**Background**

Small workshops weld brackets and frames with short seams on a bench. They need a small six-axis robot arm that carries a MIG/MAG torch. The controller, wire feeder and welding set exist and stand apart.

**Goals**

- Payload: 3 kg at the tool flange, torch and mount included.
- Reach: 541 mm from the base's turning axis to the wrist centre.
- Speed: at least 450°/s on the three main axes and 500°/s on the three wrist axes.
- Base swing: at least 300° in all.
- Torch tilt at the wrist: at least ±65°, with the hose on and the tool turned to any angle.
- Repeatability: ±0.05 mm.
- The arm holds its position when power fails.
- A worn welding hose can be changed with the torch left on the arm.

**Constraints**

- 1,500 arms a year.
- Bench space: 200 × 280 mm, mating plugs apart.
- Mass: 32 kg at most with the torch, so that two people can lift it.
- Bench: four M10 bolts on 150 × 75 mm, with two 6 mm pins 150 mm apart midway between the rows. Two M10 screws come from below, 60 mm apart and 115 mm in front of the front row.
- Tool flange: ISO 9409-1-31.5-4-M5.
- Drives: six, 200 V three-phase, 8 A peak each, with 24 V brake outputs. The controller reads positions over one RS-485 line.
- Welding: 90 A, 1.0 mm wire, and a corrugated hose 33 mm across. No welding current may reach the arm.
- Four air lines and an eight-pole signal line must be available near the wrist.
- Motor, signal and air lines must be out of reach of spatter.
- Protection: IP40.

## Design

**1. What the loads ask**

The worst case is the arm stretched level with 3 kg on the flange. I put the payload's centre 150 mm from the wrist's tilt axis, which is 75 mm beyond the flange face. The links beyond the elbow are estimated at 5.5 kg and the upper arm at 4.7 kg.

- A5 (wrist tilt): 3 × 9.81 × 0.15 = 4.4 N m, plus a little for the wrist itself.
- A3 (elbow): 3 × 9.81 × 0.41 + 5.5 × 9.81 × 0.13 = 19 N m.
- A2 (shoulder): 3 × 9.81 × 0.67 + 5.5 × 9.81 × 0.39 + 4.7 × 9.81 × 0.13 = 47 N m.

The reach is a 20 mm shoulder offset, a 260 mm upper arm and a forearm of 260 mm with a 20 mm offset: 20 + 260 + √(260² + 20²) = 541 mm.

**2. Three forks in a row**

The column straddles the upper arm, the upper arm straddles the elbow, and the forearm straddles the wrist. One-sided joints would be simpler to cast. But reducer, belt and cables would then share one side, and A2, A3 and A5 would all need hollow reducers. In a fork the belt takes the left cheek and the cables the right one. There they pass through a hollow trunnion, with a 31 mm bore at A2 and A3 and 20 mm at A5. The trunnion's bearing also shares the tilting load.

**3. Gearing without play**

One arc minute of play at A1 moves the wrist centre by 541 × 0.00029 = 0.16 mm, three times the repeatability limit. That rules out ordinary planetary gears. Every axis gets a 50:1 strain wave unit, whose crossed-roller bearing carries the next link.

**4. Motors beside the joints**

A motor in line with A2 would stand 112 mm out from a cheek face that is already 55 mm from the middle. At A1 and A4 it would plug the cable bore. So five motors lie beside their axes and drive through HTD 5M belts, 20:30 at A1 to A3 and 16:22 at A4 and A5. Only A6 is in line.

Rated torque is motor torque × belt ratio × 50 × 0.7, capped by the gear set.

| Axis | Motor | Motor and belt give | Gear limit | Needed |
|---|---|---|---|---|
| A1 | 400 W | 67 N m | 75 | no gravity load |
| A2 | 400 W | 67 N m | 72 | 47 |
| A3 | 200 W | 34 N m | 24 | 19 |
| A4 | 100 W | 15.4 N m | 18 | 4.4, wrist bent square |
| A5 | 50 W | 7.7 N m | 4.8 | 4.4 and the wrist |
| A6 | 50 W | 5.6 N m | 4.8 | 1.9, at the torch's 64 mm offset |

The drives cap A1 and A2 at 120 N m. The A1 bearing bears 313 N m of tilt, against those 120. The A4 bearing bears 64 N m, against A3's peak of 39.

The motors allow 7,000 rpm. The fastest case is A4 and A5 at 600°/s: 100 rpm × 68.75 = 6,875 rpm.

**5. Welding hose outside, everything else inside**

A 33 mm hose cannot pass through the arm: even the size 32 reducer at A1 has a bore of only 29 mm. It lies over the forearm, slides through an eye at the elbow and hangs in a bight to a holder on the column. From torch to holder it is 1,250 mm long, so that A4 and A6 can turn.

Motor wires, signals and four 3 mm air lines run inside, through guide tubes of 26.4 mm bore at A1 and 18.4 mm at A4. The wires are loose single strands and thin pairs, held on both sides of each joint that they cross. The twist of A1 spreads over 258 mm. A board in the base turns six resolver signals into the one RS-485 line. The plate with the air and signal outlets lies flush in the forearm's crest.

**6. Torch mount**

The torch sits 64 mm beside the A6 axis. Two barriers of phenolic laminate keep current off the arm: a disc at the flange and the torch body itself. Dowels locate adapter, bracket, clamp and torch body, so the tool point returns after service. A plugged hole in the clamp leads a key to the screw that holds the hose's end.

**7. Stops and zeroing**

A1 has a 12 mm pin with a polyurethane sleeve, running in an arc groove. The drive presses it with 120 / 0.072 = 1,670 N on 12 × 14.5 mm, or 9.6 MPa. A2 and A3 meet screwed polyurethane pads, and A5 has a stop screw between two buffers. A 3 mm gauge pin through one link into the next sets the zero; at A4 a dowel in the forearm comes to rest on the pin.

**8. Making, at 1,500 a year**

- **Base, column, upper arm, elbow, forearm, wrist body:** A356, gravity die cast with sand cores. The cores form closed hollows that steel cores could not leave, and milling from solid would turn most of each block into chips. Walls are mostly 4.5 to 6 mm. Machined faces get 2 mm of stock.
- **Covers and caps:** PC-ABS V0, injection moulded, walls of 2 to 2.5 mm. One wrist cover fits both sides.
- **Gear covers and pulleys:** 7075, and 6061 for the A6 gear cover; turned, then milled. Pilot and bearing seats are bored in one chucking.
- **Trunnions and tool flange:** C45, turned.
- **Motor plates:** laser-cut steel with slots for belt tension. The A4 plate is milled from 6061, because it has to stand astride its belt.
- **Foot plate:** 6061 plate, laser-cut and milled.
- **Gooseneck:** bent copper tube.
- **Bought:** motors with brakes and resolvers, reducers, belts, bearings, seals, sockets, hose.

**9. Assembly**

1. On the bench, join the reducers of A1 to A5 with their covers, seals and bearings, and all but A2's with the driven pulley. Join the motors of A1 to A5 with plate and pulley.
2. Fit the A1 reducer from above, then motor, belt and foot from below.
3. Set the column on the A1 output and drive its screws through holes in the saddle.
4. Bolt the A2 reducer into the upper arm and lower the arm into the column; add trunnion, pulley, motor and belt.
5. Slide the elbow into the upper arm and push the A3 reducer in through the cheek; add trunnion, motor and belt. Then fit the A4 drive, forearm, wrist and A5 drive.
6. Draw in the harness. Tilt A5 by 90° to plug in the A6 motor; add cap, reducer and flange.
7. Fit sockets, zeroing cartridges and covers, then mount, torch and hose.

For service, the covers open the belts of A2, A3 and A5, and the base panel opens the board. The brakes sit on the motors, so upper arm or forearm would fall when the belt of A2 or A3 comes off. The service kit therefore needs an adjustable prop with a broad foot and a padded saddle, which is not drawn yet. With the arm level, it stands on the bench under the forearm, 140 mm beyond A3 and about 320 mm high, and bears at most 19 / 0.14 = 136 N. Only one of the two belts comes off at a time, so that the other axis's brake keeps the arm stiff. The trunnions have jacking threads and slide out of their bearings.

**10. Check against the brief**

| Target | Verdict |
|---|---|
| 3 kg payload | Met for holding, with its centre within 150 mm of A5 and the hose's pull counted in. A5 has almost nothing to spare: 4.8 − 4.4 = 0.4 N m is left for the wrist itself, which takes about half of it. Its A6 reducer, gear cover and flange, some 0.43 kg about 54 mm ahead of the axis, ask 0.43 × 9.81 × 0.054 = 0.23 N m, while its body and motor nearly balance about the axis |
| 541 mm reach | Met, 541 mm |
| Speed | Met by the gearing: 529°/s at the slowest main axis, 600°/s at the slowest wrist axis. To be tested under load: lifting the stretched arm at 450°/s briefly asks 47 × 7.85 / 0.7 = 527 W of A2's 400 W motor, whose short-time torque at 5,625 rpm must first be checked against 47 / 75 / 0.7 = 0.9 N m |
| Base swing | Met, 340°; near both ends the controller must keep a fully lowered upper arm off the sockets behind the base |
| Torch tilt | ±75° for the torch itself; missed with the hose on, which has little room to bend when the torch is turned toward the forearm: at 65° it starts 68 × sin 65° + 64 × cos 65° = 89 mm above the forearm's middle and must clear the crest at 58 + 17 = 75 mm: a bend of 14 / (1 − cos 65°) = 24 mm radius. Before release the bracket must lean the torch, within A5's torque, so that the hose leaves outward; the angle has to be worked out from the hose's least bend radius, and tested with the hose on |
| ±0.05 mm | To be tested |
| Holding without power | Spring-applied brakes on all six motors; A2's must hold 47 / 75 = 0.63 N m, to be tested |
| Hose change | Met, torch stays on: the hose's end, at most 34 mm across, passes the eye's 46 mm bore |
| 1,500 a year | The processes suit it; machining and assembly hours are still to be worked out |
| Bench space | Met, 178 × 254 mm |
| Mass | Met by the budget: 26.5 + 1.5 = 28 kg, to be weighed |
| Bench, flange, drives, RS-485 | Met: holes as asked, four M5 on 31.5 mm, one RS-485 line; A2's peak draws 2.6 × 120 / 67 = 4.7 A of 8 A |
| 90 A, arm insulated | Two barriers; to be tested. The cable carries 90 / 35 = 2.6 A/mm², and the tip's 1.2 mm bore takes the wire |
| Air and signal lines | Met: four M5 ports and an eight-pole M8 socket, 90 mm behind the wrist centre |
| Lines away from spatter | Met within the arm, where they run inside castings and covers |
| IP40 | To be tested: the gap under the column is 0.7 mm, as one of 1.0 mm could let in the test wire, which is 1.0 mm thick. At A4 the gap is still 260 − 136 − 123 = 1.0 mm, so the elbow's mouth must come 0.3 mm forward |

Two changes due before release are not yet in the model: it still has the bracket without the outward lean and the wider gap at A4.

Trade-offs I accept:

- Beyond ±75° of A5 the torch can meet the forearm, and its hose even sooner, so the controller must watch A6 from ±65° on, and, until the bracket is changed, from a smaller angle that is not yet known.
- A torch carried on top of a full 3 kg would overload A3 and A5.
- The harness bends tightly in the elbow and is a wear part.
- A4 and A6 have software limits only.
- A full-speed overrun of A1 bends its stop pin, which is then renewed.
- The mount has no collision switch, so a hard strike can bend the torch's neck.
- A hose wound a whole turn round the wrist bends too tightly for its wire liner, so programs should not dwell there; how far A6 may turn with the hose on stays open until it is worked out.

design.py (build123d, millimetres) builds the pieces and their assembly, and ends with product, the parts list, where each made piece names the folder of its shop programs. Its other words: bodies: what moves as one, the first standing still; joins: how the copies of a body hold; joints: a tree, each at 0 in the pose drawn; stops: copies that meet at the end of a range; couples: gears, screws, belts and cables; order: each copy with the way it comes from, and how far; show: about six seconds of the product at work; stands: false if it is held, hung or bolted down; mounted: what a wall, door or bench holds; yearly: how many are made in a year; spec: the ratings, loads, sizes and flows of such a product; drives: what moves each axis; tools: tool points with their payload; harnesses: wires and cables with their ends, holds and runs, cut to length; tolerances: datums, sizes and fits that matter, by piece. Part 1 of 5:

FILE: design.py
"""Six-axis arm of 3 kg payload and 541 mm reach, with a MIG/MAG torch.

Each link has its own frame: X forward along the link, Y up, Z across the arm. Belts lie on
the left side (-Z), cables on the right (+Z). Round pieces stand along their own Z.
"""
import math
from collections import defaultdict, namedtuple
from functools import cache
from itertools import accumulate

from build123d import *


# ---------------------------------------------------------------- axes
SHOULDER_X, SHOULDER_Y = 20, 345
UPPER_ARM, ELBOW_OFFSET, FOREARM, FLANGE_X = 260, 20, 260, 75
POSE = {"A1": 90, "A2": -70, "A3": 112.5, "A4": -26, "A5": -21, "A6": -30}
RANGE = {"A1": (-170, 170), "A2": (-170, 50), "A3": (-110, 155), "A4": (-175, 175), "A5": (-120, 120), "A6": (-350, 350)}
TORCH_RANGE = {"A5": (-75, 75)}
SPEED = {"A1": 530, "A2": 529, "A3": 538, "A4": 600, "A5": 600, "A6": 800}

# ---------------------------------------------------------------- outer shapes
STOCK = 2  # on cast faces that are machined
FOOT_FRONT, FOOT_BACK, FOOT_H, FOOT_FLOOR, FOOT_CORNER = -48, 165, 20, 6, 1
FOOT_LIP = 5  # in front of the foot plate's sole, it closes the drum from below
BASE_R, BASE_TOP, BASE_WALL = 89, 181.8, 6
COLUMN_BOTTOM, COLUMN_FLOOR, COLUMN_WALL, COLUMN_GAP = 182.5, 203, 6, 46.5
HUB_Z, CHEEK_GAP, SEAT_Z, ARM_COVER_Z = 43.5, 45, 55, 81.5  # half widths at A2 and A3
WRIST_Z, FORK_GAP, FORK_Z, WRIST_COVER_Z = 35, 36.5, 47, 65  # half widths at A5
ELBOW_BACK, ELBOW_FRONT = -46, 123
FORK_BACK, FORK_THROAT = -136, -64
CHEEK_DISH, CHEEK_DISH_AT = (44, 15), (-42, 0)
WRIST_BACK, WRIST_FRONT, NOSE_D = -31, 30, 56

# Sections: place along the link, from, to, half width, fullness, and the place of a flat that trims "to".
COLUMN_ROWS = [(180, -89, 89, 89, 2, 125), (200, -89, 89, 89, 2, 95), (218, -86, 88, 88, 2.05, 73), (236, -82, 86, 87, 2.2, 55),
               (255, -77, 84, 85, 2.4, 42), (274, -72, 82, 83, 2.7, 43), (294, -65, 80, 82, 3, 53), (314, -57, 78, 81, 3.3, 64),
               (332, -48, 74, 80, 3.6, 75), (348, -40, 72, 79, 3.8, 83), (365, -32, 68, 78, 3.7, 90), (380, -22, 60, 75, 3.2, 90),
               (391, -9, 49, 66, 2.9, 90), (397, 4, 36, 51, 2.7, 90), (399, 12, 28, 36, 2.5, 90)]
ELBOW_ROWS = [(-60, -12, 12, 12, 2.2, 99), (-57, -22, 25, 23, 2.4, 99), (-53, -30, 33, 30, 2.6, 99), (-46, -39, 43, 36, 2.8, 99),
              (-36, -47, 52, 40, 3.2, 99), (-20, -54, 63, 42, 3.4, 99), (5, -57, 69, 42, 3.4, 99), (30, -53, 71, 42, 3.2, 99),
              (50, -47, 71, 42, 2.9, 99), (75, -37, 71, 43.5, 2.5, 99), (100, -29, 70, 47, 2.15, 99), (125, -29, 69, 49, 2, 99)]
WRIST_ROWS = [(-61, -12, 14, 15, 2.6, 60), (-58, -20, 23, 24, 3.2, 60), (-52, -25, 32, 29, 3.8, 60), (-42, -27, 38, 30.5, 4, 60),
              (-28, -29, 40, 31, 4, 60), (-8, -29, 39, 31, 4, 60), (4, -29, 32, 31, 4, 60), (20, -29.5, 29.8, 30.5, 3.6, 60),
              (32, -29.8, 29.8, 29.8, 2.6, 60), (44, -29.8, 29.8, 29.8, 2.4, 60)]
# The forearm flows from its round barrel into both cheeks and the crest: place, radius of the barrel, half height of the cheeks,
# height of the crest, and its half width at the top and at the foot.
FOREARM_ROWS = [(-138, 49, 12, 46, 1, 3), (-135, 49, 14, 48, 2, 5), (-128, 48.5, 24.5, 52.5, 6, 10), (-120, 47.5, 32, 56, 10, 15), (-111, 46, 36, 58, 12, 19),
                (-98, 44, 37.5, 58, 13, 24), (-84, 42, 37.5, 58, 13, 31), (-71, 40.5, 37, 58, 12, 39), (-66, 40, 36.5, 57, 11, 39), (-62, 38, 35, 53, 9, 36),
                (-58, 35, 31, 44, 7, 30)]
SHOULDER_R, CREST_R, CREST_FOOT_Y, CREST_BLEND = 12, 10, 26, 60  # rounds at the cheeks and on the crest; a larger blend makes a tighter valley

# Side outlines.
COLUMN_COVER = [(20, 380), (38, 374), (50, 359), (53, 338), (44, 310), (31, 282), (22, 258), (19, 236), (23, 219), (26, 209), (19, 202),
                (0, 201), (-22, 201), (-44, 201), (-57, 202), (-63, 212), (-63, 235), (-58, 264), (-46, 298), (-30, 331), (-12, 362), (3, 376)]
SADDLE = [(-100, 288), (12, 288), (39, 272), (60, 250), (100, 250)]  # floor of the column's fork
ARM_HUB = [(0, 51), (-25, 43), (-43, 25), (-50, 0), (-43, -25), (-25, -43), (0, -50), (22, -45), (45, -34), (70, -25), (95, -17),
           (112, 5), (114, 40), (100, 66), (70, 67), (35, 60)]
ARM_BEAM = [(306, 0), (300, -23), (283, -40), (260, -46), (231, -40), (202, -29), (170, -24), (140, -23), (112, -24), (90, -26), (76, -27),
            (69, -20), (66, 0), (67, 28), (72, 55), (78, 68), (90, 73), (110, 75), (140, 75), (181, 71), (218, 63), (253, 51), (282, 40), (299, 24)]
ARM_CROWN = [(293, 0), (289, -16), (277, -29), (259, -34), (233, -29), (204, -19), (172, -13), (143, -11), (120, -11), (107, -11), (99, -10),
             (96, -5), (94, 7), (95, 27), (99, 46), (103, 56), (110, 60), (122, 62), (143, 62), (181, 58), (216, 50), (249, 38), (275, 27), (288, 16)]
ARM_CROTCH = [(112, -36), (156, -11), (175, 4), (176, 11), (150, 82)]  # floor of the upper arm's fork
ARM_FACET = [(270, -48), (244, 5), (196, 18), (130, 28), (130, -48)]
FORK_CHEEK, FORK_CROWN = ([*half, *[(x, -y) for x, y in half[-2:0:-1]]] for half in (
    [(33, 0), (29, -16), (17, -28), (0, -33), (-30, -35), (-65, -36.5), (-95, -37.5), (-114, -35), (-127, -25), (-134, -11), (-135, 0)],
    [(27, 0), (23.5, -13), (14, -22.5), (0, -27), (-30, -29), (-65, -31), (-95, -32.5), (-112, -30), (-123, -21.5), (-129, -10), (-130, 0)]))
COVER_EDGE = [(0, 0), (0.2, 0.05), (0.4, 0.15), (0.6, 0.31), (0.78, 0.52), (0.92, 0.77), (1, 1)]  # rise, and way from rim to crown
FORK_EDGE = [(0, 0), (0.15, 0.04), (0.3, 0.08), (0.45, 0.12), (0.6, 0.17), (0.74, 0.26), (0.86, 0.44), (0.94, 0.68), (1, 1)]  # the wrist covers are flat, with a tight edge
TAIL_D, TAIL_X, TAIL_SLOPE, TAIL_BLEND = 92, -150, 25, 3  # the wrist covers' rear ends slope toward the barrel, on a cone about A4
SWEEP_D, SWEEP_END, SWEEP_GAP = 146, -76, 3.5  # with A3 folded the covers turn through a hollow in the upper arm's belly
BELLY_RIB_T, BELLY_RIB_END = 11, 85  # behind the hollow a rib joins the cheeks, and feeds the left one as it freezes
ROOM_EDGE = [(0.982, 1), (1, 1.35)]  # inside a cover the wall runs on into the crown in a fillet
HUB_EDGE = [(0, 0), (37, 0.9), (40, 1.4), (42.2, 2.5), (HUB_Z, 4.2)]  # half width, inset
COLUMN_LUG, LUG_R, EAR_FLANK, ELBOW_CARTRIDGE, ELBOW_CARTRIDGE_Z = (-22, 383), 8, 28, (93, 31), 47  # seats of the zeroing cartridges
A3_GAUGE_R, ARM_LUG_ANGLE, ELBOW_MARK_ANGLE = 51, 58, 143  # about A3: the cartridge, and the dark bush that it meets
WALL, COVER_WALL, CAP_WALL, SEAM, DRAFT = 4.5, 2.5, 2, 0.8, 1 / 40

# ---------------------------------------------------------------- base
# To the bench: four M10 from above behind the drum, two from below under its front, and two 6 H7 pins
FOOT_BOLTS, FOOT_BOLT_ROWS, FOOT_PIN_ROW, FOOT_THREADS = 150, (75, 150), 112.5, [(-30, -40), (30, -40)]
BASE_RIBS, BASE_RIB_T, BASE_BOSS_TOP, RIB_ANGLES, BASE_DOWELS = 160, 5, 44, (45, 145, 225, 315), [(-82, 0), (0, 82)]
DECK_LOW, DECK_TOP, DECK_HOLES = 140, 148, [(-28, -63), (-28, 63), (70, 0)]  # carries the A1 reducer
PANEL_MIDDLE, PANEL_ANGLE, PANEL_LOW, PANEL_TOP, PANEL_T, PANEL_EDGE = 185, 51, 46, 181, 2, 11
BOX_W, BOX_H, BOX_Y, BOX_Z, BOX_PLATE = 110, 100, 132, 78, 4  # connector box at the rear
BOX_SCREWS, MOTOR_SOCKET, MOTOR_SOCKET_SCREWS = (96, 86), (0, 14), (83, 32)  # size 10B bulkhead housing
DATA_SOCKET, USER_SOCKET = (31, -25), (-31, -25)
AIR_PORTS = [(-8, -18), (8, -18), (-8, -34), (8, -34)]
BOARD_W, BOARD_L, BOARD_T, BOARD_AT, BOARD_POST, BOARD_HOLES = 54, 80, 1.6, (-39, -6), 10, (45, 71)
RESOLVER_PLUGS, DATA_PLUG = [(x, y) for y in (-28, -16.5) for x in (-16.5, 0, 16.5)], (11.5, 33)  # on the board
BRACKET_SCREW, EARTH_SCREW = (0, -21), (0, 58)  # on the foot
PLATE_EARTH, SOCKET_EARTHS = (19, -12), [(-28, 14), (28, 14)]  # on the connector plate, and the screws of the socket's leading earth contacts

# ---------------------------------------------------------------- drives
Bolts = namedtuple("Bolts", "pcd m count length")
# Motors of the usual 60 and 40 frames, with shafts, screw holes and sockets to the robot maker's order. torque: N m without end.
Motor = namedtuple("Motor", "watts torque frame length flange pilot bolts shaft reach brake resolver amps grams")
M400 = Motor(400, 1.27, 60, 112, 6, 50, Bolts(70, 4, 4, 10), 14, 18, 28, 18, 2.6, 1600)
M200 = Motor(200, 0.64, 60, 96, 6, 50, Bolts(70, 4, 4, 10), 14, 23, 28, 18, 1.5, 1200)
M100 = Motor(100, 0.32, 40, 88, 5, 30, Bolts(46, 3, 4, 10), 8, 23, 24, 14, 1.0, 650)
M50 = Motor(50, 0.16, 40, 78, 5, 30, Bolts(46, 3, 4, 8), 8, 15, 24, 14, 0.6, 500)

# Strain wave units, built to order round catalogue gear sets: z = 0 is the output face, the input looks along +Z.
# floor: thickness of the output flange. seat: where the ring screws bear. web: the link's wall under the output screws. dowel: diameter, radius.
# mean, peak, moment: the limits for average and repeated peak torque at 50:1, and for tilting the crossed rollers, N m.
Gear = namedtuple("Gear", "kind size d length floor pilot cup hub ring seat output web dowel shaft bore mean peak moment grams")
GEARS = {"A1": Gear("flat", 32, 112, 41, 20, 85, 81.5, 82, Bolts(100, 5, 12, 45), 10, Bolts(42, 6, 8, 16), 7, (5, 33), 35, 29, 75, 151, 313, 2400),
         "A2": Gear("long cup", 25, 85, 43, 10, 66, 63, 62, Bolts(76, 4, 12, 40), 11, Bolts(36, 6, 8, 12), 4, (5, 26.5), 20, 0, 72, 127, 156, 1400),
         "A3": Gear("flat", 20, 70, 26, 13, 54, 51, 50, Bolts(62, 3, 12, 20), 10.5, Bolts(30, 5, 8, 12), 3.5, (3, 22.5), 12, 0, 24, 39, 91, 650),
         "A4": Gear("flat", 17, 62, 24, 12, 46, 43, 44, Bolts(55, 3, 8, 25), 10, Bolts(32, 4, 6, 16), 10, (4, 18), 25, 21, 18, 23, 64, 460),
         "A5": Gear("flat", 14, 50, 19, 9, 37, 35.6, 33, Bolts(44, 2.5, 8, 16), 8.5, Bolts(18, 3, 8, 10), 4, (3, 14), 10, 0, 4.8, 12, 41, 250),
         "A6": Gear("flat", 14, 55, 17, 7.3, 37, 35.6, 34, Bolts(48, 3, 8, 40), 3, Bolts(14, 3, 6, 8), 3, (3, 14), 14, 0, 4.8, 12, 41, 250)}
GEAR_RATIO, EFFICIENCY, GEAR_PROUD, PILOT_H = 50, 0.7, 3, 1.5
TORQUE_LIMIT, RING_ANGLES = 120, {"A1": range(0, 360, 30), "A6": range(0, 360, 45)}  # the drives' current limit at A1 and A2, N m
A6_SHORT_SCREW = 20  # the heads of the A6 ring screws stand on the ring; every other one ends in the gear cover, the rest go on into the wrist body
OUTPUT_ANGLES = {"A2": range(65, 325, 37)}  # the A2 output screws leave a lane between their heads for the harness
CLAMP_RINGS, CLAMP_RING_T = {"A1": (52.5, 31), "A2": (47.5, 24), "A3": (39, 20)}, 1  # hard steel under the output screws' heads: outside, inside
FIT, PRESS, PIN_PRESS = 0.03, 0.01, 0.03  # play of pilots; interference of bearings and of pins
DOWEL_POSITION, PIN_PLAY = 0.02, 0.03  # the zone in which each hole of a pair of dowels lies; play of a dowel in the piece that is set on it
TUBE_COLLAR, TUBE_RING, TUBE_RING_H, TUBE_WALL = {"A1": 31, "A4": 23}, 2.6, 1, 0.9  # a ring on each guide tube is shut in between link and reducer

# Gear covers: outside, flange, boss, height, input bearing (bore, outside, width), lip seal (outside, width).
Cover = namedtuple("Cover", "d flange boss height bearing seal")
GEAR_COVERS = {"A1": Cover(112, 6, 56, 14, (35, 47, 7), (42, 4)), "A2": Cover(85, 11.5, 64, 12.5, (20, 32, 7), (26, 3)),
               "A3": Cover(83, 5, 30, 10.5, (12, 21, 5), (18, 3)), "A4": Cover(62, 5, 46, 13.5, (25, 37, 7), (32, 4)),
               "A5": Cover(60, 3, 49, 6, (10, 19, 5), (17, 3))}
A5_NOSE, A5_PULLEY_L = (23, 4), 8.5  # the A5 cover's hub reaches into the pulley, whose recess stops on the shaft's shoulder, 0.5 clear of the hub
# A second bearing in each output flange carries the input shaft's inner end. The cam lies between the two, free of the belt's pull,
# and the shaft's shoulders are shut in between them, so that it keeps its place whether the seats grip or not.
FRONT_BEARINGS = {"A1": (35, 47, 7), "A2": (12, 21, 5), "A3": (12, 21, 5), "A4": (25, 32, 4), "A5": (6, 12, 4)}
A2_COVER_BOLTS, A2_DOWEL_ANGLES = Bolts(50, 5, 8, 16), (0, 180)
CHEEK_BOLTS = {"A3": (Bolts(77, 3, 8, 12), (10, 50, 115, 155, 195, 235, 275, 330)), "A5": (Bolts(55, 2.5, 7, 10), (0, 45, 90, 135, 225, 270, 315))}

# HTD 5M belt stages: teeth, belt length and width, face of the pulleys, bore and z of the driven pulley, z of the motor's flange.
Stage = namedtuple("Stage", "motor small large belt width face bore pulley_z motor_z opposed")
STAGES = {"A1": Stage(M400, 20, 30, 220, 9, 10, 33, 56, 75, True), "A2": Stage(M400, 20, 30, 325, 9, 10, 0, 71.5, 65.5, False),
          "A3": Stage(M200, 20, 30, 410, 9, 10, 10, 37, 26, False), "A4": Stage(M100, 16, 22, 170, 6, 6.5, 23.5, 38, 62, True),
          "A5": Stage(M50, 16, 22, 280, 6, 6.5, 8, 25.5, 19, False)}
BELT_PITCH, PITCH_LINE, BELT_BACK, BELT_TOOTH, PULLEY_RIM = 5, 0.57, 1.6, 3, 1
GROOVE_DEPTH, GROOVE_R, GROOVE_FLARE, TOOTH_TIP_R = 2.2, 1.6, 7, 0.5  # HTD 5M groove
SET_ANGLES, SHAFT_FLAT, KEYS, KEY_PLAY = (-45, 45), 0.5, {14: (5, 9), 10: (3, 6.2)}, 0.3  # keys DIN 6885 by shaft: width, top
A2_BELT_ANGLE, A3_BELT_ANGLE, A6_MOTOR_X = 247.5, 172, 28
SHAFT_THREAD, A6_HUB_SEAT, A6_SHAFT_END = 8, 16, 20  # the A6 wave generator sits on its motor shaft's flats, and a centre screw draws it against the end
A2_STUB, A2_STUB_L, A2_NECK = 12, 12, 17.5  # the A2 pulley reaches through the cheek into its wave generator, and is drawn against its end
# The A4 pulley grips its thin hollow shaft all round by a slit hub: its M2.5 screw at 0.7 N m holds 3.9 N m, six times the peak.
A4_HUB_D, A4_HUB_L, A4_CLAMP_L, A4_CROSS_SLIT, A4_PINCH_R, A4_PINCH_SEAT = 35, 9, 7, 1, 14.8, 4
PLATE_EARS, PLATE_T, SMALL_PLATE_T, PLATE_TRAVEL = (28, 76), 4, 3, 3
A5_EARS = [(0, -26), (0, 26)]
# The A4 motor's plate stands on two broad legs astride the belt; a screw from below draws it away from the reducer.
A4_PLATE_HALF, A4_PLATE_T = [(20, 6), (19, 20), (-3, 20), (-7, 25.5), (-15, 25.5), (-20, 21)], 6
A4_RELIEF_D, A4_RELIEF_H = 12, 1  # the plate's outer corners are cut back and sunk, so that they travel clear of the housing's sloping wall
A4_LEG_L, A4_LEG_START, A4_LEG_END, A4_LEG_GAP, A4_FEET, A4_DRAW_SEAT = 20, -16.5, -4.5, 35, [(-8.5, -21), (-8.5, 21)], 26
A4_HEAD_SINK = 3  # the heads of the legs' screws are sunk in the bulkhead, and the forearm's zeroing dowel passes 3 above them
A4_BULKHEAD, ARM_CLAMPING = (77, 84), {-1: [(138, 54.5), (200, -10)], 1: [(UPPER_ARM - 26.5, 0), (UPPER_ARM + 26.5, 0)]}

# Hollow trunnions opposite the reducers: bearing, shoulder, bore, flange, screws, reach from the cheek's face.
Trunnion = namedtuple("Trunnion", "bearing shoulder bore flange bolts reach")
ARM_TRUNNION = Trunnion((40, 52, 7), 43, 34, 60, Bolts(52, 4, 4, 10), SEAT_Z - HUB_Z)
WRIST_TRUNNION = Trunnion((25, 37, 7), 28, 20, 42, Bolts(35, 3, 4, 10), FORK_Z - WRIST_Z)
TRUNNION_T = 3

# End stops. At A1 and A5 a pin (radius, angle) runs in an arc groove.
STOPS = {"A1": (72, 90), "A5": (24.5, 180)}
# The A1 pin wears a polyurethane sleeve, which the drive's 120 N m press with 9.6 MPa. The pin is of soft steel and stands 30 free of its boss:
# an overrun at full speed (106 J) bends it through 40 degrees at 7 kN, a fifth of what the land between the groove's ends bears.
A1_PIN, A1_PIN_L, A1_PIN_SEAT, A1_PIN_BOSS, A1_SLEEVE_D, A1_GROOVE_H, GROOVE_PLAY = 12, 55, 25, 167, 18, 15, 0.5
# At A2 and A3 the link itself meets a polyurethane pad that is screwed to the floor of the fork, and is renewed from outside.
# The drives' peaks press the pads with under 5 MPa. Seats: X, Y and the way they look, for the lower and the upper end of the range.
STOP_PADS = {"A2": [(-53, 283, 90), (26.9, 277.3, 60)], "A3": [(155.5, 57.9, 17), (162.5, -1.2, -44)]}
PAD_W, PAD_L, PAD_H, PAD_PLATE_L, PAD_PLATE_T, PAD_LEDGE, PAD_SCREWS = 16, 40, 8, 62, 2, 8, [(0, -26), (0, 26)]
# The A5 pin is the dog of a hardened M8 screw. It squeezes a buffer by a fifth, and its tip then meets the metal step under the buffer.
STOP_PIN, STOP_PIN_L, STOP_THREAD, STOP_THREAD_L, STOP_HEAD = 6, 18.5, 8, 10, (10, 3.5)
BUFFER_D, BUFFER_H, BUFFER_STROKE, BUFFER_STEP = 7, 4, 1.4, 3

# Zeroing: the service kit's gauge pin drops through one link into a reamed hole of the next when the axis stands at its zeroing angle.
# At A2, A3 and A4 a cartridge guides it
GAUGE_D, ZERO_AT = 3, {"A1": 0, "A2": -75, "A3": ELBOW_MARK_ANGLE - ARM_LUG_ANGLE, "A4": 0, "A5": 0, "A6": 0}
GAUGES, A4_DOWEL_R, A4_DOWEL_SEAT = {"A1": (70, 145), "A5": (24.5, 22), "A6": (22, 112.5)}, 36, 8.5  # radius, angle

# ---------------------------------------------------------------- covers and cable holds
COLUMN_SCREWS = [((-9, 304), 73), ((16, 213), 78), ((-52, 213), 63)]  # place, and z of its post
ARM_SCREWS = [((260, 40), 75), ((230, -33), 250), ((92, -15), 270), ((100, 63), 95)]  # place, and the way to the rim
FORK_SCREWS = [((28, 0), 0), ((-75, 32), 90), ((-75, -32), 270), ((-129, 0), 180)]
ARM_SCREW_Z, FORK_SCREW_Z, FORK_NOTCH, COVER_FLOOR = 67, 50, 6.2, 2
ELBOW_CAP_SCREWS, WRIST_CAP_SCREWS = [(34, 0), (-34, 0)], [(32, -15), (32, 15)]  # Y, Z
ELBOW_SCREW_X, WRIST_SCREW_X, WRIST_GATE = -48.5, -33.5, (-95, 36.5)
TIE_BARS = {"column": ((12, 299, SEAT_Z), 270), "arm": ((172, 22, SEAT_Z), 180), "forearm": ((-56, 12, FORK_Z), 180)}
TIE_REACH, BRACKET_FOOT, SHEET_T, STRIP_W = 22, 11, 3, 12
BRACKET_REACH = {"Short cable bracket": 32, "Cable bracket": 58, "Long cable bracket": 72}
ELBOW_BRACKETS = [(14, -24), (22, 19)]  # Y, Z of their screws: one holds the A4 motor's wires, one the wrist's between A3 and A4
USER_X, USER_Y, USER_PLATE = -90, 50, (42, 35, 8)  # air and signal outlets, flush in the crest of the forearm
USER_AIR, USER_SIGNAL, USER_SCREWS = [(3, -5), (13, -5), (13, 5), (3, 5)], (-10, 0), [(0, -14), (0, 14)]
USER_OPENING, AIR_D, AIR_FITTING_L, CREST_ROOM = (36, 20), 3, 12, [(-124, 26), (-71, 26), (-71, 46), (-120, 46), (-124, 42)]
USER_THREAD, USER_PITCH = 6, 0.5  # by which the M8 signal socket screws into the plate
STRAP_X, STRAP_W, STRAP_T = 107, 4.8, 1.2
HOSE_D, HOLDER_H, HOLDER_STUD, HOLDER_STUD_L, HOLDER_STUD_IN = 33.5, 22, 8, 31, 11.5
HOLDER_SLEEVE, HOLDER_NUT = (13, 18, 10), (13, 6.8)  # sleeve: shank, flange, height; nut: flats, height
# The welding hose slides through an eye on the far side of the elbow housing: the bracket's heel, its turn, and its sizes from there.
GUIDE_HEEL, GUIDE_TURN, GUIDE_T, GUIDE_W, GUIDE_FOOT, GUIDE_SCREWS = (90.5, 17, 45), 150, 4, 26, 22, [(-7, 15), (7, 15)]
GUIDE_EYE, GUIDE_EYE_D, GUIDE_RIM, GUIDE_BORE, GUIDE_CRANK = (50, 74), 52, 8, 46, 44
CABLE_BUSHES = {"Forearm": (TUBE_COLLAR["A4"], 11, 5), "Wrist": (9, 4.8, 6)}  # split rubber: seat, bore, length
WRIST_BUSH, FOREARM_BUSH_X = (-24, 28, -3), -140.5

# ---------------------------------------------------------------- tool flange (ISO 9409-1-31.5-4-M5) and torch; z from the flange face
FLANGE_D, FLANGE_T, FLANGE_RECESS, FLANGE_BOLTS, FLANGE_PIN = 40, 12, 20, Bolts(31.5, 5, 4, 20), 5
LOCK_ANGLE = 2.5 * 360 / 14  # on a rib of the neck nut
ADAPTER_D, DISC_T, ADAPTER_END = 76, 5, 38
DISC_BOLTS = Bolts(48, 2.5, 12, 10)  # they close the adapter with its insulating disc; their heads stand round the flange, 1.75 clear of it
ADAPTER_HOLLOW, ADAPTER_FLOOR = (ADAPTER_D - 5, DISC_BOLTS.pcd + 4.5), 3
TORCH_OFFSET, TORCH_D, NUT_D = 64, 45, 49
BRACKET_T, BRACKET_SIDE = 28, [(-16, 38), (31, 38), (31, 86), (8, 86), (-16, 72)]
BRACKET_BOLTS, BRACKET_SEAT, CLAMP_BOLTS = [(-1, 0), (18, 0)], ADAPTER_END + 10, [(y, z) for y in (-9, 9) for z in (52, 66)]
# The tool point is pinned all the way: two dowels under the bracket, two under the clamp, of which the second goes on into the torch body,
# the hose block's screw through body and conductor, and a pin in the neck's collar.
MOUNT_PIN, BRACKET_PINS, CLAMP_PINS, NECK_PIN, NECK_PIN_R = 4, [(-10, 0), (21, 8)], [(0, 51), (0, 78)], 3, 11
NIPPLE_FROM, BLOCK_FROM, BLOCK_SCREW_Z, BLOCK_SEAL, BLOCK_TO, CABLE_SOCKET = 32, 44, 69, 78, 81, (0, 11.2)  # the hose block
CONDUCTOR_FROM, NECK_SEAL, COLLAR_FROM, COLLAR_TO = 60, 129, 141, 144.5
BLOCK_SCREW_ANGLE = 130
MOUNT_CHAMFER, GLAND_FROM, LOCK_Z = 2, -3, 137
CLAMP_R, CLAMP_FROM, CLAMP_TO, CLAMP_LUG, SLIT_ANGLE, SLIT_W, PINCH_R = 31, 45, 85, 37, 66, 2, 29
NECK_D, NECK_WALL, NECK_M, NECK_THREAD, NECK_FROM, SLEEVE_D = 16, 2, 13, 12, 120, 17
NECK_STRAIGHT, NECK_R, NECK_BEND, NECK_END, NECK_TURN = 64, 120, 22, 28, 250
# From the gooseneck's end: the front of the diffuser's collar, of the neck insulator, nozzle holder, diffuser insulator, wave spring and retaining ring.
DIFFUSER_D, (SEAT_TO, CUP_TO, HOLDER_TO, BUSH_TO, SPRING_TO, RING_TO) = 12, (2, 4, 13.5, 15, 18, 19)
SPRING_D, SPRING_STRIP, RETAINER_GAP = 15.6, (1.6, 0.5), 2  # the wave spring, its strip, and the gap in the retaining ring

X, Y, Z = Vector(1, 0, 0), Vector(0, 1, 0), Vector(0, 0, 1)


# ---------------------------------------------------------------- frames and patterns
def polar(radius, angle, about=(0, 0)):
    return about[0] + radius * math.cos(math.radians(angle)), about[1] + radius * math.sin(math.radians(angle))


def frame(origin, x, z):
    return Plane(origin=origin, x_dir=x, z_dir=z).location


def point(place, *at):
    return (place * Pos(Vector(*at))).position


def way(place, along):
    return point(place, along) - place.position


def spots(flat, z, place=Location()):
    """Points of a flat pattern, at height z of a frame."""
    return [point(place, x, y, z) for x, y in flat]


def bolt_ring(bolts, angles=None):
    return [polar(bolts.pcd / 2, a) for a in angles or [360 * (k + 0.5) / bolts.count for k in range(bolts.count)]]


def ring_spots(axis):
    return bolt_ring(GEARS[axis].ring, RING_ANGLES.get(axis))


def output_spots(axis):
    return bolt_ring(GEARS[axis].output, [-angle for angle in OUTPUT_ANGLES.get(axis, ())])


def corners(width, height, about=(0, 0)):
    return [(about[0] + i * width / 2, about[1] + k * height / 2) for i, k in ((-1, -1), (1, -1), (1, 1), (-1, 1))]


def pulley_d(teeth):
    return round(teeth * BELT_PITCH / math.pi - 2 * PITCH_LINE, 2)


def centres(stage):
    """The distance of a stage's pulleys, from its belt's length."""
    free = stage.belt - BELT_PITCH * (stage.small + stage.large) / 2
    return round((free + math.sqrt(free ** 2 - 2 * (pulley_d(stage.large) - pulley_d(stage.small)) ** 2)) / 4, 2)


SHOULDER = (SHOULDER_X, SHOULDER_Y)
ARM_LUG, ELBOW_MARK = polar(A3_GAUGE_R, ARM_LUG_ANGLE, (UPPER_ARM, 0)), polar(A3_GAUGE_R, ELBOW_MARK_ANGLE)
A1_OUTPUT = DECK_TOP + GEAR_COVERS["A1"].flange + GEARS["A1"].length
A2_OUTPUT = GEAR_COVERS["A2"].height + GEARS["A2"].length - CHEEK_GAP
FLIP = Rot(180, 0, 0)
ALONG_X = frame((0, 0, 0), Y, X)  # its x, y, z are a link's Y, Z, X
LINK = {"base": Location(), "column": frame((0, 0, 0), -X, Y)}
LINK["arm"] = LINK["column"] * Pos(*SHOULDER) * Rot(0, 0, -POSE["A2"])
LINK["elbow"] = LINK["arm"] * Pos(UPPER_ARM, 0) * Rot(0, 0, -POSE["A3"])
LINK["forearm"] = LINK["elbow"] * Pos(FOREARM, ELBOW_OFFSET) * Rot(POSE["A4"], 0, 0)
LINK["wrist"] = LINK["forearm"] * Rot(0, 0, -POSE["A5"])
LINK["flange"] = LINK["wrist"] * Pos(FLANGE_X, 0) * Rot(POSE["A6"], 0, 0) * ALONG_X
BETWEEN = dict(zip(POSE, zip(LINK, list(LINK)[1:])))

# Each reducer in the link that carries it (x toward the motor), and in the link that it turns.
MOUNT = {"A1": frame((0, 0, A1_OUTPUT), X, -Z), "A2": frame((*SHOULDER, A2_OUTPUT), polar(1, A2_BELT_ANGLE), -Z),
         "A3": frame((UPPER_ARM, 0, -29), polar(1, A3_BELT_ANGLE), -Z), "A4": frame((113, ELBOW_OFFSET, 0), -Y, -X),
         "A5": frame((0, 0, -28), -X, -Z), "A6": frame((FLANGE_X - FLANGE_T, 0, 0), Y, -X)}
OUTPUT = {axis: frame(point(LINK[moves].inverse() * LINK[on], MOUNT[axis].position), x, z) for (axis, (on, moves)), (x, z) in
          zip(BETWEEN.items(), [(X, -Y), (X, -Z), (X, -Z), (Y, -X), (X, -Z), (X, -Z)])}
# Each motor plate (z along the motor's shaft), and how far its motor is turned on it to present its sockets.
PLATE_TURN = {"A1": 0, "A2": A2_BELT_ANGLE, "A3": 90, "A4": 0, "A5": 0}
MOTOR_TURN = {"A1": 90, "A2": 90, "A3": 0, "A4": 180, "A5": 270, "A6": 0}
PLATE = {axis: MOUNT[axis] * Pos(centres(s), 0, s.motor_z) * Rot(180 * s.opposed, 0, 0) * Rot(0, 0, PLATE_TURN[axis]) for axis, s in STAGES.items()}
PLATE["A6"] = ALONG_X * Pos(0, 0, A6_MOTOR_X)
# The faces that hold each joint's trunnion or stop pin, and its support bearing or stop groove.
PIN_FACE = {"A1": frame((0, 0, A1_PIN_BOSS), -X, -Z), "A2": Pos(*SHOULDER, SEAT_Z), "A3": Pos(UPPER_ARM, 0, SEAT_Z), "A5": Pos(0, 0, FORK_Z)}
GROOVE_FACE = {"A1": frame((0, COLUMN_BOTTOM, 0), X, -Y), "A2": Pos(0, 0, HUB_Z), "A3": Pos(0, 0, HUB_Z), "A5": Pos(0, 0, WRIST_Z)}
PAD_SEATS = {axis: [frame((x, y, 0), polar(1, angle + 90), polar(1, angle)) for x, y, angle in seats] for axis, seats in STOP_PADS.items()}
BOX_FACE = frame((0, BOX_Y, BOX_Z), -X, Y)
USER_FACE = frame((USER_X, USER_Y, 0), X, Y)
A2_CHEEK = MOUNT["A2"] * Pos(0, 0, A2_OUTPUT + SEAT_Z)
A4_DRAW = point(PLATE["A4"], A4_DRAW_SEAT, 0, A4_PLATE_T / 2)
GUIDE = Pos(GUIDE_HEEL) * Rot(0, 0, GUIDE_TURN)
# Where the gauge pin meets the moving link of each axis.
A1_GAUGE = point(LINK["column"].inverse(), *polar(GAUGES["A1"][0], GAUGES["A1"][1] + ZERO_AT["A1"] - POSE["A1"]), COLUMN_BOTTOM + A1_GROOVE_H)
A2_GAUGE = point(Rot(0, 0, ZERO_AT["A2"]) * Pos(*SHOULDER).inverse(), *COLUMN_LUG, -HUB_Z)
A4_GAUGE = polar(A4_DOWEL_R, -ZERO_AT["A4"] - math.degrees(math.acos((ELBOW_CARTRIDGE[1] - ELBOW_OFFSET - (GAUGE_D + 5) / 2) / A4_DOWEL_R)))
TORCH = Pos(TORCH_OFFSET, 0)
NECK = TORCH * Pos(0, 0, NECK_FROM) * Rot(0, 0, NECK_TURN)
NECK_TIP = Pos(NECK_R, 0, NECK_STRAIGHT) * Rot(0, NECK_BEND, 0) * Pos(-NECK_R, 0, NECK_END)
PANEL_SCREWS = [(Vector(*polar(BASE_R, a), z), Vector(polar(1, a))) for a in RIB_ANGLES[1:3] for z in (PANEL_LOW + PANEL_EDGE, PANEL_TOP - PANEL_EDGE)]


def stop_pin(axis, z=0):
    return spots([polar(*STOPS[axis])], z, PIN_FACE[axis])


def stop_groove(axis, beyond, z=0):
    """The start, middle and end of an arc that goes so far beyond the pin's travel."""
    radius, angle = STOPS[axis]
    low, high = sorted(angle + (POSE[axis] - limit if axis == "A1" else limit) for limit in RANGE[axis])
    more = 2 * math.degrees(math.asin(beyond / 2 / radius))
    return spots([polar(radius, a) for a in (low - more, (low + high) / 2, high + more)], z, GROOVE_FACE[axis])


A1_GROOVE = stop_groove("A1", -GROOVE_PLAY)
A5_GROOVE = stop_groove("A5", (STOP_PIN + BUFFER_D) / 2)


# ---------------------------------------------------------------- machined features
# kind: face, seat (bored H7, or M7 for a bearing), pocket, spigot, back (faced through a bore), window, groove, flute, teeth (of a pulley), hole, ream, tap.
# out: the way out of the metal; points: where the cut begins; clear: how far above them the metal is cleared as well.
Cut = namedtuple("Cut", "name kind out points size depth clear", defaults=(0, 0.01))
PITCH = {2.5: 0.45, 3: 0.5, 4: 0.7, 5: 0.8, 6: 1, 8: 1.25, 10: 1.5}
LEAD_IN = 0.4


def rod(d, z0, z1, at=(0, 0), draft=0):
    """A cylinder along Z; with draft it is d across at z1 and wider at z0."""
    place, length = Plane((*at, z0), (1, 0, 0), (0, 0, z1 - z0)), abs(z1 - z0)
    return Solid.make_cone(d / 2 + length * math.tan(math.radians(draft)), d / 2, length, place) if draft else Solid.make_cylinder(d / 2, length, place)


def slab(outline, z0, z1, corner=0):
    """A polygon drawn from z0 to z1, with its corners rounded."""
    with BuildPart() as prism:
        with BuildSketch(Plane.XY.offset(z0)) as plan:
            Polygon(*outline, align=None)
            if corner:
                fillet(plan.vertices(), corner)
        extrude(amount=z1 - z0, dir=(0, 0, 1))
    return prism.part.solid()


def cut_frame(cut, at):
    return frame(at, Y if abs(cut.out.X) > 0.99 else X if abs(cut.out.X) < 0.01 else Z, cut.out)


def groove_flank(teeth, by=0):
    """Half of a belt groove that opens along +X, or a path so far inside it: the middle and the end of the root's arc,
    the start and the end of the tip's arc, and the centres of the two arcs."""
    rim, along, across = pulley_d(teeth) / 2, Vector(polar(1, GROOVE_FLARE)), Vector(polar(1, GROOVE_FLARE + 90))
    root = X * (rim - GROOVE_DEPTH + GROOVE_R)
    beside = root + across * (GROOVE_R + TOOTH_TIP_R)
    tip = beside + along * (math.sqrt((rim - TOOTH_TIP_R + 0.02) ** 2 - beside.dot(across) ** 2) - beside.dot(along))
    return [root - X * (GROOVE_R - by), root + across * (GROOVE_R - by), tip - across * (TOOTH_TIP_R + by), tip + tip.normalized() * (TOOTH_TIP_R + by), root, tip]


def belt_grooves(teeth, top, depth):
    floor, low, high, crest, _, tip = groove_flank(teeth)
    with BuildPart() as grooves:
        with BuildSketch(mode=Mode.PRIVATE) as groove:
            with BuildLine():
                Line(low, high)
                ThreePointArc(high, tip + (high + crest - tip * 2).normalized() * TOOTH_TIP_R, crest)
                Line(crest, crest + X)
                mirror(about=Plane.XZ)
                Line(crest + X, (crest.X + 1, -crest.Y))
                ThreePointArc(low, floor, (low.X, -low.Y))
            make_face()
        with BuildSketch(Plane.XY.offset(top + 1)), PolarLocations(0, teeth, SET_ANGLES[0]):
            add(groove.sketch)
        extrude(amount=depth + 1, dir=(0, 0, -1))
    return list(grooves.part.solids())


def removed(cut):
    """The metal that one feature takes away."""
    size, depth, clear = cut.size, cut.depth, cut.clear
    if cut.kind == "teeth":
        return belt_grooves(size, cut.points[0].Z, depth)
    if cut.kind in ("groove", "flute"):
        paths = [cut.points] if cut.kind == "groove" else cut.points
        plane = Plane(cut_frame(cut, paths[0][0]))
        with BuildPart() as slots:
            with BuildSketch(plane.offset(clear)):
                for path in ([plane.to_local_coords(p) for p in path] for path in paths):
                    flat = [(p.X, p.Y) for p in path]
                    if cut.kind == "groove":
                        SlotArc(Edge.make_three_point_arc(*flat), size)
                    else:
                        SlotCenterPoint((Vector(flat[0]) + Vector(flat[1])) / 2, flat[1], size)
            extrude(amount=-depth - clear)
        return list(slots.part.solids())
    if cut.kind == "face":
        tool = slab(corners(*size), 0, STOCK + 4)
    elif cut.kind == "window":
        tool = slab(corners(*size[:2]), -depth, clear, size[2])
    else:
        r = (size[0] if isinstance(size, tuple) else size) / 2
        core = r - PITCH[size] / 2 if cut.kind == "tap" else size[1] / 2 if isinstance(size, tuple) else 0
        section = {"seat": [(0, clear), (r + LEAD_IN, clear), (r + LEAD_IN, 0), (r, -LEAD_IN), (r, -depth), (0, -depth)],
                   "tap": [(0, clear), (r, clear), (r, -depth), (core, -depth), (core, -depth - 4 * (r - core)), (0, -depth - 4 * (r - core) - 0.6 * core)],
                   "spigot": [(core, clear), (r, clear), (r, -depth), (core, -depth)],
                   "back": [(0, -depth), (r, -depth), (r, -depth - 4), (0, -depth - 4)]}.get(cut.kind, [(0, clear), (r, clear), (r, -depth), (0, -depth)])
        tool = Solid.revolve(Face(Wire.make_polygon([(x, 0, z) for x, z in section])), 360, Axis.Z)
    return [cut_frame(cut, at) * tool for at in cut.points]


def machine(cuts):
    """Takes the features out of the piece that is being built."""
    if cuts:
        add([metal for cut in cuts for metal in removed(cut)], mode=Mode.SUBTRACT)


def output_dowel(axis):
    d, radius = GEARS[axis].dowel
    depth = COLUMN_FLOOR - A1_OUTPUT + 0.5 if axis == "A1" else 1.5 * d - 1  # through the column's floor, blind elsewhere
    return Cut(f"{axis} output dowel", "ream", way(OUTPUT[axis], Z), spots([(-radius, 0)], 0, OUTPUT[axis]), d + PIN_PLAY, depth)


def output_seat(axis, wall):
    """Pilot, dowel and bolt holes by which a link sits on a reducer's output."""
    gear, place = GEARS[axis], OUTPUT[axis]
    return [Cut(f"{axis} output pilot", "seat", way(place, Z), spots([(0, 0)], PILOT_H, place), gear.hub, PILOT_H), output_dowel(axis),
            Cut(f"{axis} output screws", "hole", way(place, Z), spots(output_spots(axis), 0, place), CLEARANCE[gear.output.m], wall + 3)]


def tube_seat(axis, depth):
    place, collar = OUTPUT[axis], TUBE_COLLAR[axis]
    return [Cut("guide tube's ring", "pocket", way(place, Z), [place.position], collar + TUBE_RING + 0.4, TUBE_RING_H + 0.1),
            Cut("guide tube", "seat", way(place, Z), spots([(0, 0)], -TUBE_RING_H - 0.1, place), collar, depth - TUBE_RING_H)]


def trunnion_seat(axis, trunnion):
    """In the cable cheek: the trunnion's pilot and screws."""
    face = PIN_FACE[axis]
    return [Cut(f"{axis} trunnion pilot", "seat", Z, [face.position], trunnion.shoulder, 11.5),
            Cut(f"{axis} trunnion screws", "tap", Z, spots(bolt_ring(trunnion.bolts), 0, face), trunnion.bolts.m, 12)]


def bearing_seat(axis, trunnion):
    """In the hub's cable side: the support bearing."""
    (_, outside, width), face = trunnion.bearing, GROOVE_FACE[axis]
    return [Cut(f"{axis} cable way", "pocket", Z, [face.position], outside - 3.5, width + 3),
            Cut(f"{axis} support bearing", "seat", Z, [face.position], outside - PRESS, width)]


def pad_taps(axis):
    return [Cut(f"{axis} stop pad", "tap", way(seat, Z), spots(PAD_SCREWS, 0, seat), 4, PAD_LEDGE + 1.5) for seat in PAD_SEATS[axis]]


def column_posts(side):
    """Place, height and thread of each cover post; the right upper one carries the hose holder."""
    return [(at, z, HOLDER_STUD if (side, k) == (1, 0) else 4) for k, (at, z) in enumerate(COLUMN_SCREWS)]


CLEARANCE = {2.5: 2.9, 3: 3.4, 4: 4.5, 5: 5.5, 6: 6.6, 8: 9, 10: 11}
RIB_SPOTS = [polar(BASE_RIBS / 2, a) for a in RIB_ANGLES]
SOLE_SCREWS, LIP_SCREWS, LIP_M, SUNK_HEAD = RIB_SPOTS[:2], RIB_SPOTS[2:], 6, 2.24  # an ISO 10642 head is so many diameters across
BENCH_BOLTS = [(side * FOOT_BOLTS / 2, y) for y in FOOT_BOLT_ROWS for side in (-1, 1)]
EAR_SPOTS = corners(*PLATE_EARS)
A4_FAR = A4_PLATE_T + A4_LEG_L + A4_BULKHEAD[1] - A4_BULKHEAD[0]  # from the motor's flange to the bulkhead's front
# Through this hole in the forearm a long key reaches the screws that clamp the A4 motor's plate
A4_KEY_HOLE = [polar(math.hypot(centres(STAGES["A4"]) + A4_FEET[0][0], A4_FEET[0][1]), 203)]

FOOT_CUTS = [
    Cut("motor well", "window", Z, spots([(centres(STAGES["A1"]), 5)], FOOT_H), (64, 74, 14), FOOT_H - FOOT_FLOOR),
    Cut("bench bolts", "hole", Z, spots(BENCH_BOLTS, FOOT_H), CLEARANCE[10], FOOT_H),
    Cut("bench threads", "tap", Z, spots(FOOT_THREADS, FOOT_H), 10, FOOT_H),
    Cut("base dowels", "ream", Z, spots(BASE_DOWELS, FOOT_H), 5 - PIN_PRESS, 8),
    Cut("board posts", "tap", Z, spots(corners(*BOARD_HOLES, BOARD_AT) + [BRACKET_SCREW], FOOT_H), 3, 8),
    Cut("earth screw", "tap", Z, spots([EARTH_SCREW], FOOT_H), 4, 10),
    Cut("base screw heads", "pocket", -Z, spots(SOLE_SCREWS, 0), 15, 9),
    Cut("base screws", "hole", -Z, spots(SOLE_SCREWS, 9), CLEARANCE[8], FOOT_H - 9),
    Cut("bench pins", "ream", -Z, spots([(side * FOOT_BOLTS / 2, FOOT_PIN_ROW) for side in (-1, 1)], 0), 6, 10)]

BASE_CUTS = [
    Cut("clamping and drain holes", "hole", Z, spots(DECK_HOLES, DECK_TOP), 6.6, 9),
    Cut("underside", "face", -Z, spots([(0, 0)], FOOT_H), (2 * BASE_R + 2, 2 * BASE_R + 2)),
    Cut("A1 motor posts", "pocket", -Z, spots(EAR_SPOTS, PLATE_T, PLATE["A1"]), 16, 0, 3),
    Cut("A1 motor plate screws", "tap", -Z, spots(EAR_SPOTS, PLATE_T, PLATE["A1"]), 4, 10),
    Cut("foot screws", "tap", -Z, spots(SOLE_SCREWS, FOOT_H), 8, 17),
    Cut("lip screws", "tap", -Z, spots(LIP_SCREWS, FOOT_H), LIP_M, 13),
    Cut("foot dowels", "ream", -Z, spots(BASE_DOWELS, FOOT_H), 5 + PIN_PLAY, 9),
    Cut("rim", "face", Z, spots([(0, 0)], BASE_TOP), (2 * BASE_R + 2, 2 * BASE_R + 2)),
    Cut("A1 reducer face", "pocket", Z, spots([(0, 0)], DECK_TOP), GEARS["A1"].d + 7, 0, 3),
    Cut("A1 reducer pilot", "seat", Z, spots([(0, 0)], DECK_TOP), GEAR_COVERS["A1"].boss, 9),
    Cut("A1 ring screws", "tap", Z, spots(ring_spots("A1"), DECK_TOP), GEARS["A1"].ring.m, 10),
    Cut("A1 gauge hole", "ream", Z, spots([polar(*GAUGES["A1"])], BASE_TOP), GAUGE_D, 6),
    Cut("A1 stop pin", "ream", Z, stop_pin("A1"), A1_PIN - PIN_PRESS, A1_PIN_SEAT),
    Cut("connector face", "face", Y, [BOX_FACE.position], (BOX_W + 4, BOX_H + 4)),
    Cut("connector plate screws", "tap", Y, spots(corners(*BOX_SCREWS), 0, BOX_FACE), 4, 9),
    *[Cut("panel screw", "tap", out, [at - out * PANEL_T], 4, 8) for at, out in PANEL_SCREWS]]

COLUMN_CUTS = [
    Cut("underside", "face", -Y, [GROOVE_FACE["A1"].position], (2 * BASE_R + 4, 2 * BASE_R + 4)),
    Cut("A1 reducer room", "pocket", -Y, [GROOVE_FACE["A1"].position], GEARS["A1"].d + 3, A1_OUTPUT - PILOT_H - COLUMN_BOTTOM),
    Cut("A1 gauge hole", "ream", -Y, [A1_GAUGE], GAUGE_D, 12.5),
    *output_seat("A1", 7),
    *tube_seat("A1", 10),
    Cut("A1 screw heads", "back", -Y, [OUTPUT["A1"].position], (53, 31), GEARS["A1"].web),
    Cut("A1 stop groove", "groove", -Y, A1_GROOVE, A1_SLEEVE_D + 2 * GROOVE_PLAY, A1_GROOVE_H),
    Cut("A2 screw heads", "pocket", -Z, spots([SHOULDER], -SEAT_Z), 61, 0, 28),
    Cut("A2 input way", "pocket", -Z, spots([SHOULDER], -SEAT_Z), 39, 13),
    Cut("A2 reducer face", "back", -Z, spots([SHOULDER], -SEAT_Z), (66, 39), SEAT_Z - CHEEK_GAP),
    Cut("A2 reducer screws", "hole", -Z, spots(bolt_ring(A2_COVER_BOLTS), 0, A2_CHEEK), CLEARANCE[5], 12),
    Cut("A2 dowels", "ream", -Z, spots(bolt_ring(A2_COVER_BOLTS, A2_DOWEL_ANGLES), 0, A2_CHEEK), 5 - PIN_PRESS, 12),
    Cut("A2 motor plate", "window", -Z, [PLATE["A2"].position], (44, 91, 6), 0, 4),
    Cut("A2 motor plate screws", "tap", -Z, spots(EAR_SPOTS, 0, PLATE["A2"]), 4, 10),
    Cut("cartridge face", "pocket", -Z, spots([COLUMN_LUG], -SEAT_Z), 2 * LUG_R + 1, 0, 20),
    Cut("cartridge", "tap", -Z, spots([COLUMN_LUG], -SEAT_Z), 6, 11),
    Cut("trunnion face", "pocket", Z, spots([SHOULDER], SEAT_Z), 61, 0, 28),
    *trunnion_seat("A2", ARM_TRUNNION),
    Cut("tie bar face", "window", Z, [Vector(TIE_BARS["column"][0]) - Y * 6], (16, 28, 6), 0, 4),
    Cut("tie bar screw", "tap", Z, [Vector(TIE_BARS["column"][0])], 3, 10),
    *[cut for side in (-1, 1) for at, z, m in column_posts(side) for cut in (Cut("cover post", "pocket", Z * side, spots([at], side * z), 1.5 * m + 8, 0, 16),
                                                                            Cut("cover screw", "tap", Z * side, spots([at], side * z), m, m + 5.5))],
    *pad_taps("A2"),
    Cut("driver holes for the A1 screws", "hole", Y, spots(bolt_ring(GEARS["A1"].output), A1_OUTPUT - SADDLE[0][1], OUTPUT["A1"]), 8, 20)]

ARM_CUTS = [
    *[Cut("clamping holes", "hole", Z * side, spots(places, side * (SEAT_Z + STOCK)), 5.5, 14) for side, places in ARM_CLAMPING.items()],
    Cut("key hole", "hole", Z, spots(ARM_CLAMPING[-1][1:], SEAT_Z + STOCK), 14, 14),
    *[cut for side in (-1, 1) for cut in (Cut("cover face", "face", Z * side, spots([(186, 15)], side * SEAT_Z), (250, 130)),
                                          Cut("hub face", "pocket", Z * side, spots([(0, 0)], side * HUB_Z), 96, 0, 3),
                                          Cut("cover screws", "tap", Z * side, spots([at for at, _ in ARM_SCREWS], side * SEAT_Z), 3, 11))],
    Cut("A2 reducer room", "pocket", -Z, spots([(0, 0)], -HUB_Z), GEARS["A2"].d + 2, HUB_Z + A2_OUTPUT - PILOT_H),
    Cut("A2 gauge hole", "ream", -Z, [A2_GAUGE], GAUGE_D, 7),
    *output_seat("A2", 7),
    Cut("A3 reducer", "seat", -Z, spots([(UPPER_ARM, 0)], -SEAT_Z), GEARS["A3"].d, 11),
    Cut("A3 reducer screws", "tap", -Z, spots(bolt_ring(*CHEEK_BOLTS["A3"]), GEARS["A3"].length, MOUNT["A3"]), 3, 11),
    Cut("A3 motor plate screws", "tap", -Z, spots(EAR_SPOTS, 0, PLATE["A3"]), 4, 12),
    Cut("cartridge", "tap", -Z, spots([ARM_LUG], -SEAT_Z), 6, 12),
    *bearing_seat("A2", ARM_TRUNNION),
    Cut("A2 screw heads", "pocket", Z, spots([(0, 0)], -GEARS["A2"].web, OUTPUT["A2"]), 48, 0, 3),
    *trunnion_seat("A3", ARM_TRUNNION),
    Cut("tie bar screw", "tap", Z, [Vector(TIE_BARS["arm"][0])], 3, 11),
    *pad_taps("A3")]

ELBOW_CUTS = [
    *[Cut("hub face", "pocket", Z * side, spots([(0, 0)], side * HUB_Z), 120, 0, 3) for side in (-1, 1)],
    Cut("A3 reducer room", "pocket", -Z, spots([(0, 0)], -HUB_Z), GEARS["A3"].d + 2, 13),
    *output_seat("A3", 8),
    Cut("reference bush", "ream", -Z, spots([ELBOW_MARK], -HUB_Z), 6 - PIN_PRESS, 8),
    Cut("cartridge face", "pocket", -Z, spots([ELBOW_CARTRIDGE], -ELBOW_CARTRIDGE_Z), 14, 0, 4),
    Cut("cartridge", "tap", -Z, spots([ELBOW_CARTRIDGE], -ELBOW_CARTRIDGE_Z), 6, 9),
    *bearing_seat("A3", ARM_TRUNNION),
    Cut("A3 screw heads", "pocket", Z, spots([(0, 0)], -8, OUTPUT["A3"]), 39.5, 8 - GEARS["A3"].web),
    Cut("hose bracket's face", "pocket", Z, spots([(0, 14)], 0, GUIDE), 36, 0, 3),
    Cut("hose bracket's screws", "tap", Z, spots(GUIDE_SCREWS, 0, GUIDE), 4, 9.5),
    Cut("mouth", "face", X, spots([(ELBOW_OFFSET, 0)], ELBOW_FRONT, ALONG_X), (102, 102)),
    Cut("A4 reducer face", "pocket", X, spots([(ELBOW_OFFSET, 0)], A4_BULKHEAD[1], ALONG_X), 80, 0, 8),
    Cut("A4 reducer pilot", "seat", X, spots([(ELBOW_OFFSET, 0)], A4_BULKHEAD[1], ALONG_X), GEAR_COVERS["A4"].boss, 10),
    Cut("A4 motor seat", "back", X, spots([(ELBOW_OFFSET, 0)], A4_BULKHEAD[1], ALONG_X), (81, 46), 7),
    Cut("A4 ring screws", "tap", X, spots(bolt_ring(GEARS["A4"].ring), 29, MOUNT["A4"]), 3, 8),
    Cut("A4 plate's screw heads", "pocket", X, spots(A4_FEET, A4_FAR, PLATE["A4"]), 8, A4_HEAD_SINK),
    Cut("A4 belt adjustment", "hole", X, spots(A4_FEET, A4_FAR - A4_HEAD_SINK, PLATE["A4"]), 4.5, 6),
    Cut("A4 tension screw's head", "pocket", -Y, [A4_DRAW], 6.5, 0, 5),
    Cut("A4 tension screw", "hole", -Y, [A4_DRAW], CLEARANCE[3], 5),
    Cut("cap face", "face", -X, spots([(2, 0)], ELBOW_BACK, ALONG_X), (90, 94)),
    Cut("cap and bracket screws", "tap", -X, spots([*ELBOW_CAP_SCREWS, *ELBOW_BRACKETS], ELBOW_BACK, ALONG_X), 3, 7.5)]

FOREARM_CUTS = [
    *[cut for side in (-1, 1) for cut in (Cut("cover face", "face", Z * side, spots([(-52, 0)], side * FORK_Z), (176, 88)),
                                          Cut("cover screws", "tap", Z * side, spots([at for at, _ in FORK_SCREWS], side * FORK_Z), 3, 8))],
    Cut("A5 reducer", "seat", -Z, spots([(0, 0)], -FORK_Z), GEARS["A5"].d, 11.5),
    Cut("A5 reducer screws", "tap", -Z, spots(bolt_ring(*CHEEK_BOLTS["A5"]), GEARS["A5"].length, MOUNT["A5"]), 2.5, 8),
    Cut("A5 motor plate screws", "tap", -Z, spots(A5_EARS, 0, PLATE["A5"]), 3, 8),
    *trunnion_seat("A5", WRIST_TRUNNION),
    Cut("A5 stop screw", "tap", Z, stop_pin("A5"), STOP_THREAD, 13),
    Cut("A5 gauge hole", "ream", Z, spots([polar(*GAUGES["A5"])], FORK_Z), GAUGE_D, 12),
    Cut("tie bar screw", "tap", Z, [Vector(TIE_BARS["forearm"][0])], 3, 8),
    Cut("hub face", "face", -X, spots([(0, 0)], PILOT_H, OUTPUT["A4"]), (60, 60)),
    Cut("hub", "spigot", -X, spots([(0, 0)], PILOT_H, OUTPUT["A4"]), (112, 52), 12.5),
    *output_seat("A4", GEARS["A4"].web),
    Cut("A4 zeroing dowel", "ream", -X, spots([A4_GAUGE], FORK_BACK, ALONG_X), 5 - PIN_PRESS, A4_DOWEL_SEAT),
    *tube_seat("A4", 11),
    Cut("key hole", "hole", -X, spots(A4_KEY_HOLE, FORK_BACK, ALONG_X), CLEARANCE[4], 12),
    Cut("driver hole", "pocket", X, spots([(0, 0)], FORK_THROAT, ALONG_X), 42, 6, 1),
    Cut("A4 screw heads", "pocket", X, spots([(0, 0)], -22, OUTPUT["A4"]), 41, 22 - GEARS["A4"].web, 1),
    Cut("user plate", "window", Y, [USER_FACE.position + Y * USER_PLATE[2]], (USER_PLATE[0] + 2 * SEAM, USER_PLATE[1] + 2 * SEAM, 6 + SEAM), USER_PLATE[2], 1),
    Cut("user opening", "window", Y, [USER_FACE.position], (*USER_OPENING, 3.5), 5),
    Cut("user plate screws", "tap", Y, spots(USER_SCREWS, 0, USER_FACE), 3, 8),
    Cut("key hole's screw", "tap", X, spots(A4_KEY_HOLE, FORK_THROAT, ALONG_X), 4, 8)]

WRIST_CUTS = [
    *[Cut("hub face", "face", Z * side, spots([(0, 0)], side * WRIST_Z), (64, 64)) for side in (-1, 1)],
    Cut("A5 reducer room", "pocket", -Z, spots([(0, 0)], -WRIST_Z), GEARS["A5"].d + 2, 5.5),
    *output_seat("A5", 7),
    *bearing_seat("A5", WRIST_TRUNNION),
    Cut("A5 stop groove", "groove", Z, A5_GROOVE, BUFFER_D, BUFFER_H),
    Cut("A5 hard stops", "groove", Z, stop_groove("A5", BUFFER_STROKE - GROOVE_PLAY, -BUFFER_H), BUFFER_D, BUFFER_STEP),
    Cut("A5 gauge hole", "ream", Z, spots([polar(GAUGES["A5"][0], GAUGES["A5"][1] + ZERO_AT["A5"])], WRIST_Z), GAUGE_D, 5),
    Cut("A5 screw heads", "pocket", Z, spots([(0, 0)], -7, OUTPUT["A5"]), 24.5, 3),
    Cut("nose", "face", X, spots([(0, 0)], WRIST_FRONT, ALONG_X), (62, 76)),
    Cut("A6 drive pilot", "seat", X, spots([(0, 0)], WRIST_FRONT, ALONG_X), NOSE_D, WRIST_FRONT - A6_MOTOR_X),
    Cut("A6 ring screws", "tap", X, spots(ring_spots("A6")[::2], A6_MOTOR_X, ALONG_X), 3, 9),
    Cut("cap face", "face", -X, spots([(6, 0)], WRIST_BACK, ALONG_X), (74, 74)),
    Cut("cable bush", "pocket", -X, [Vector(WRIST_BUSH)], CABLE_BUSHES["Wrist"][0], CABLE_BUSHES["Wrist"][2] + 1, 1),
    Cut("cap screws", "tap", -X, spots(WRIST_CAP_SCREWS, WRIST_BACK, ALONG_X), 3, 7.5)]


# ---------------------------------------------------------------- sculpted bodies
def closed_curve(points, like=None):
    """A smooth closed wire through the points; curves of one loft take their pace from the same outline."""
    steps = [math.dist(a, b) for a, b in zip(like, like[1:] + like[:1])] if like else [1] * len(points)
    points, pace = [Vector(p) for p in points], [0, *accumulate(steps)]
    speed = ((points[1] - points[0]).length + (points[0] - points[-1]).length) / (steps[0] + steps[-1])
    start = Edge.make_spline(points, periodic=True, parameters=pace).tangent_at(0) * speed
    return Wire([Edge.make_spline([*points, points[0]], [start, start], parameters=pace, scale=False)])


def inset(outline, by):
    """The outline moved inward."""
    around = list(zip(outline[-1:] + outline[:-1], outline, outline[1:] + outline[:1]))
    hand = math.copysign(1, sum(p[0] * b[1] - b[0] * p[1] for _, p, b in around))
    ways = [((Vector(p) - Vector(a)).normalized() * math.dist(p, b) + (Vector(b) - Vector(p)).normalized() * math.dist(a, p)).normalized() for a, p, b in around]
    return [(p[0] - hand * by * w.Y, p[1] + hand * by * w.X) for p, w in zip(outline, ways)]
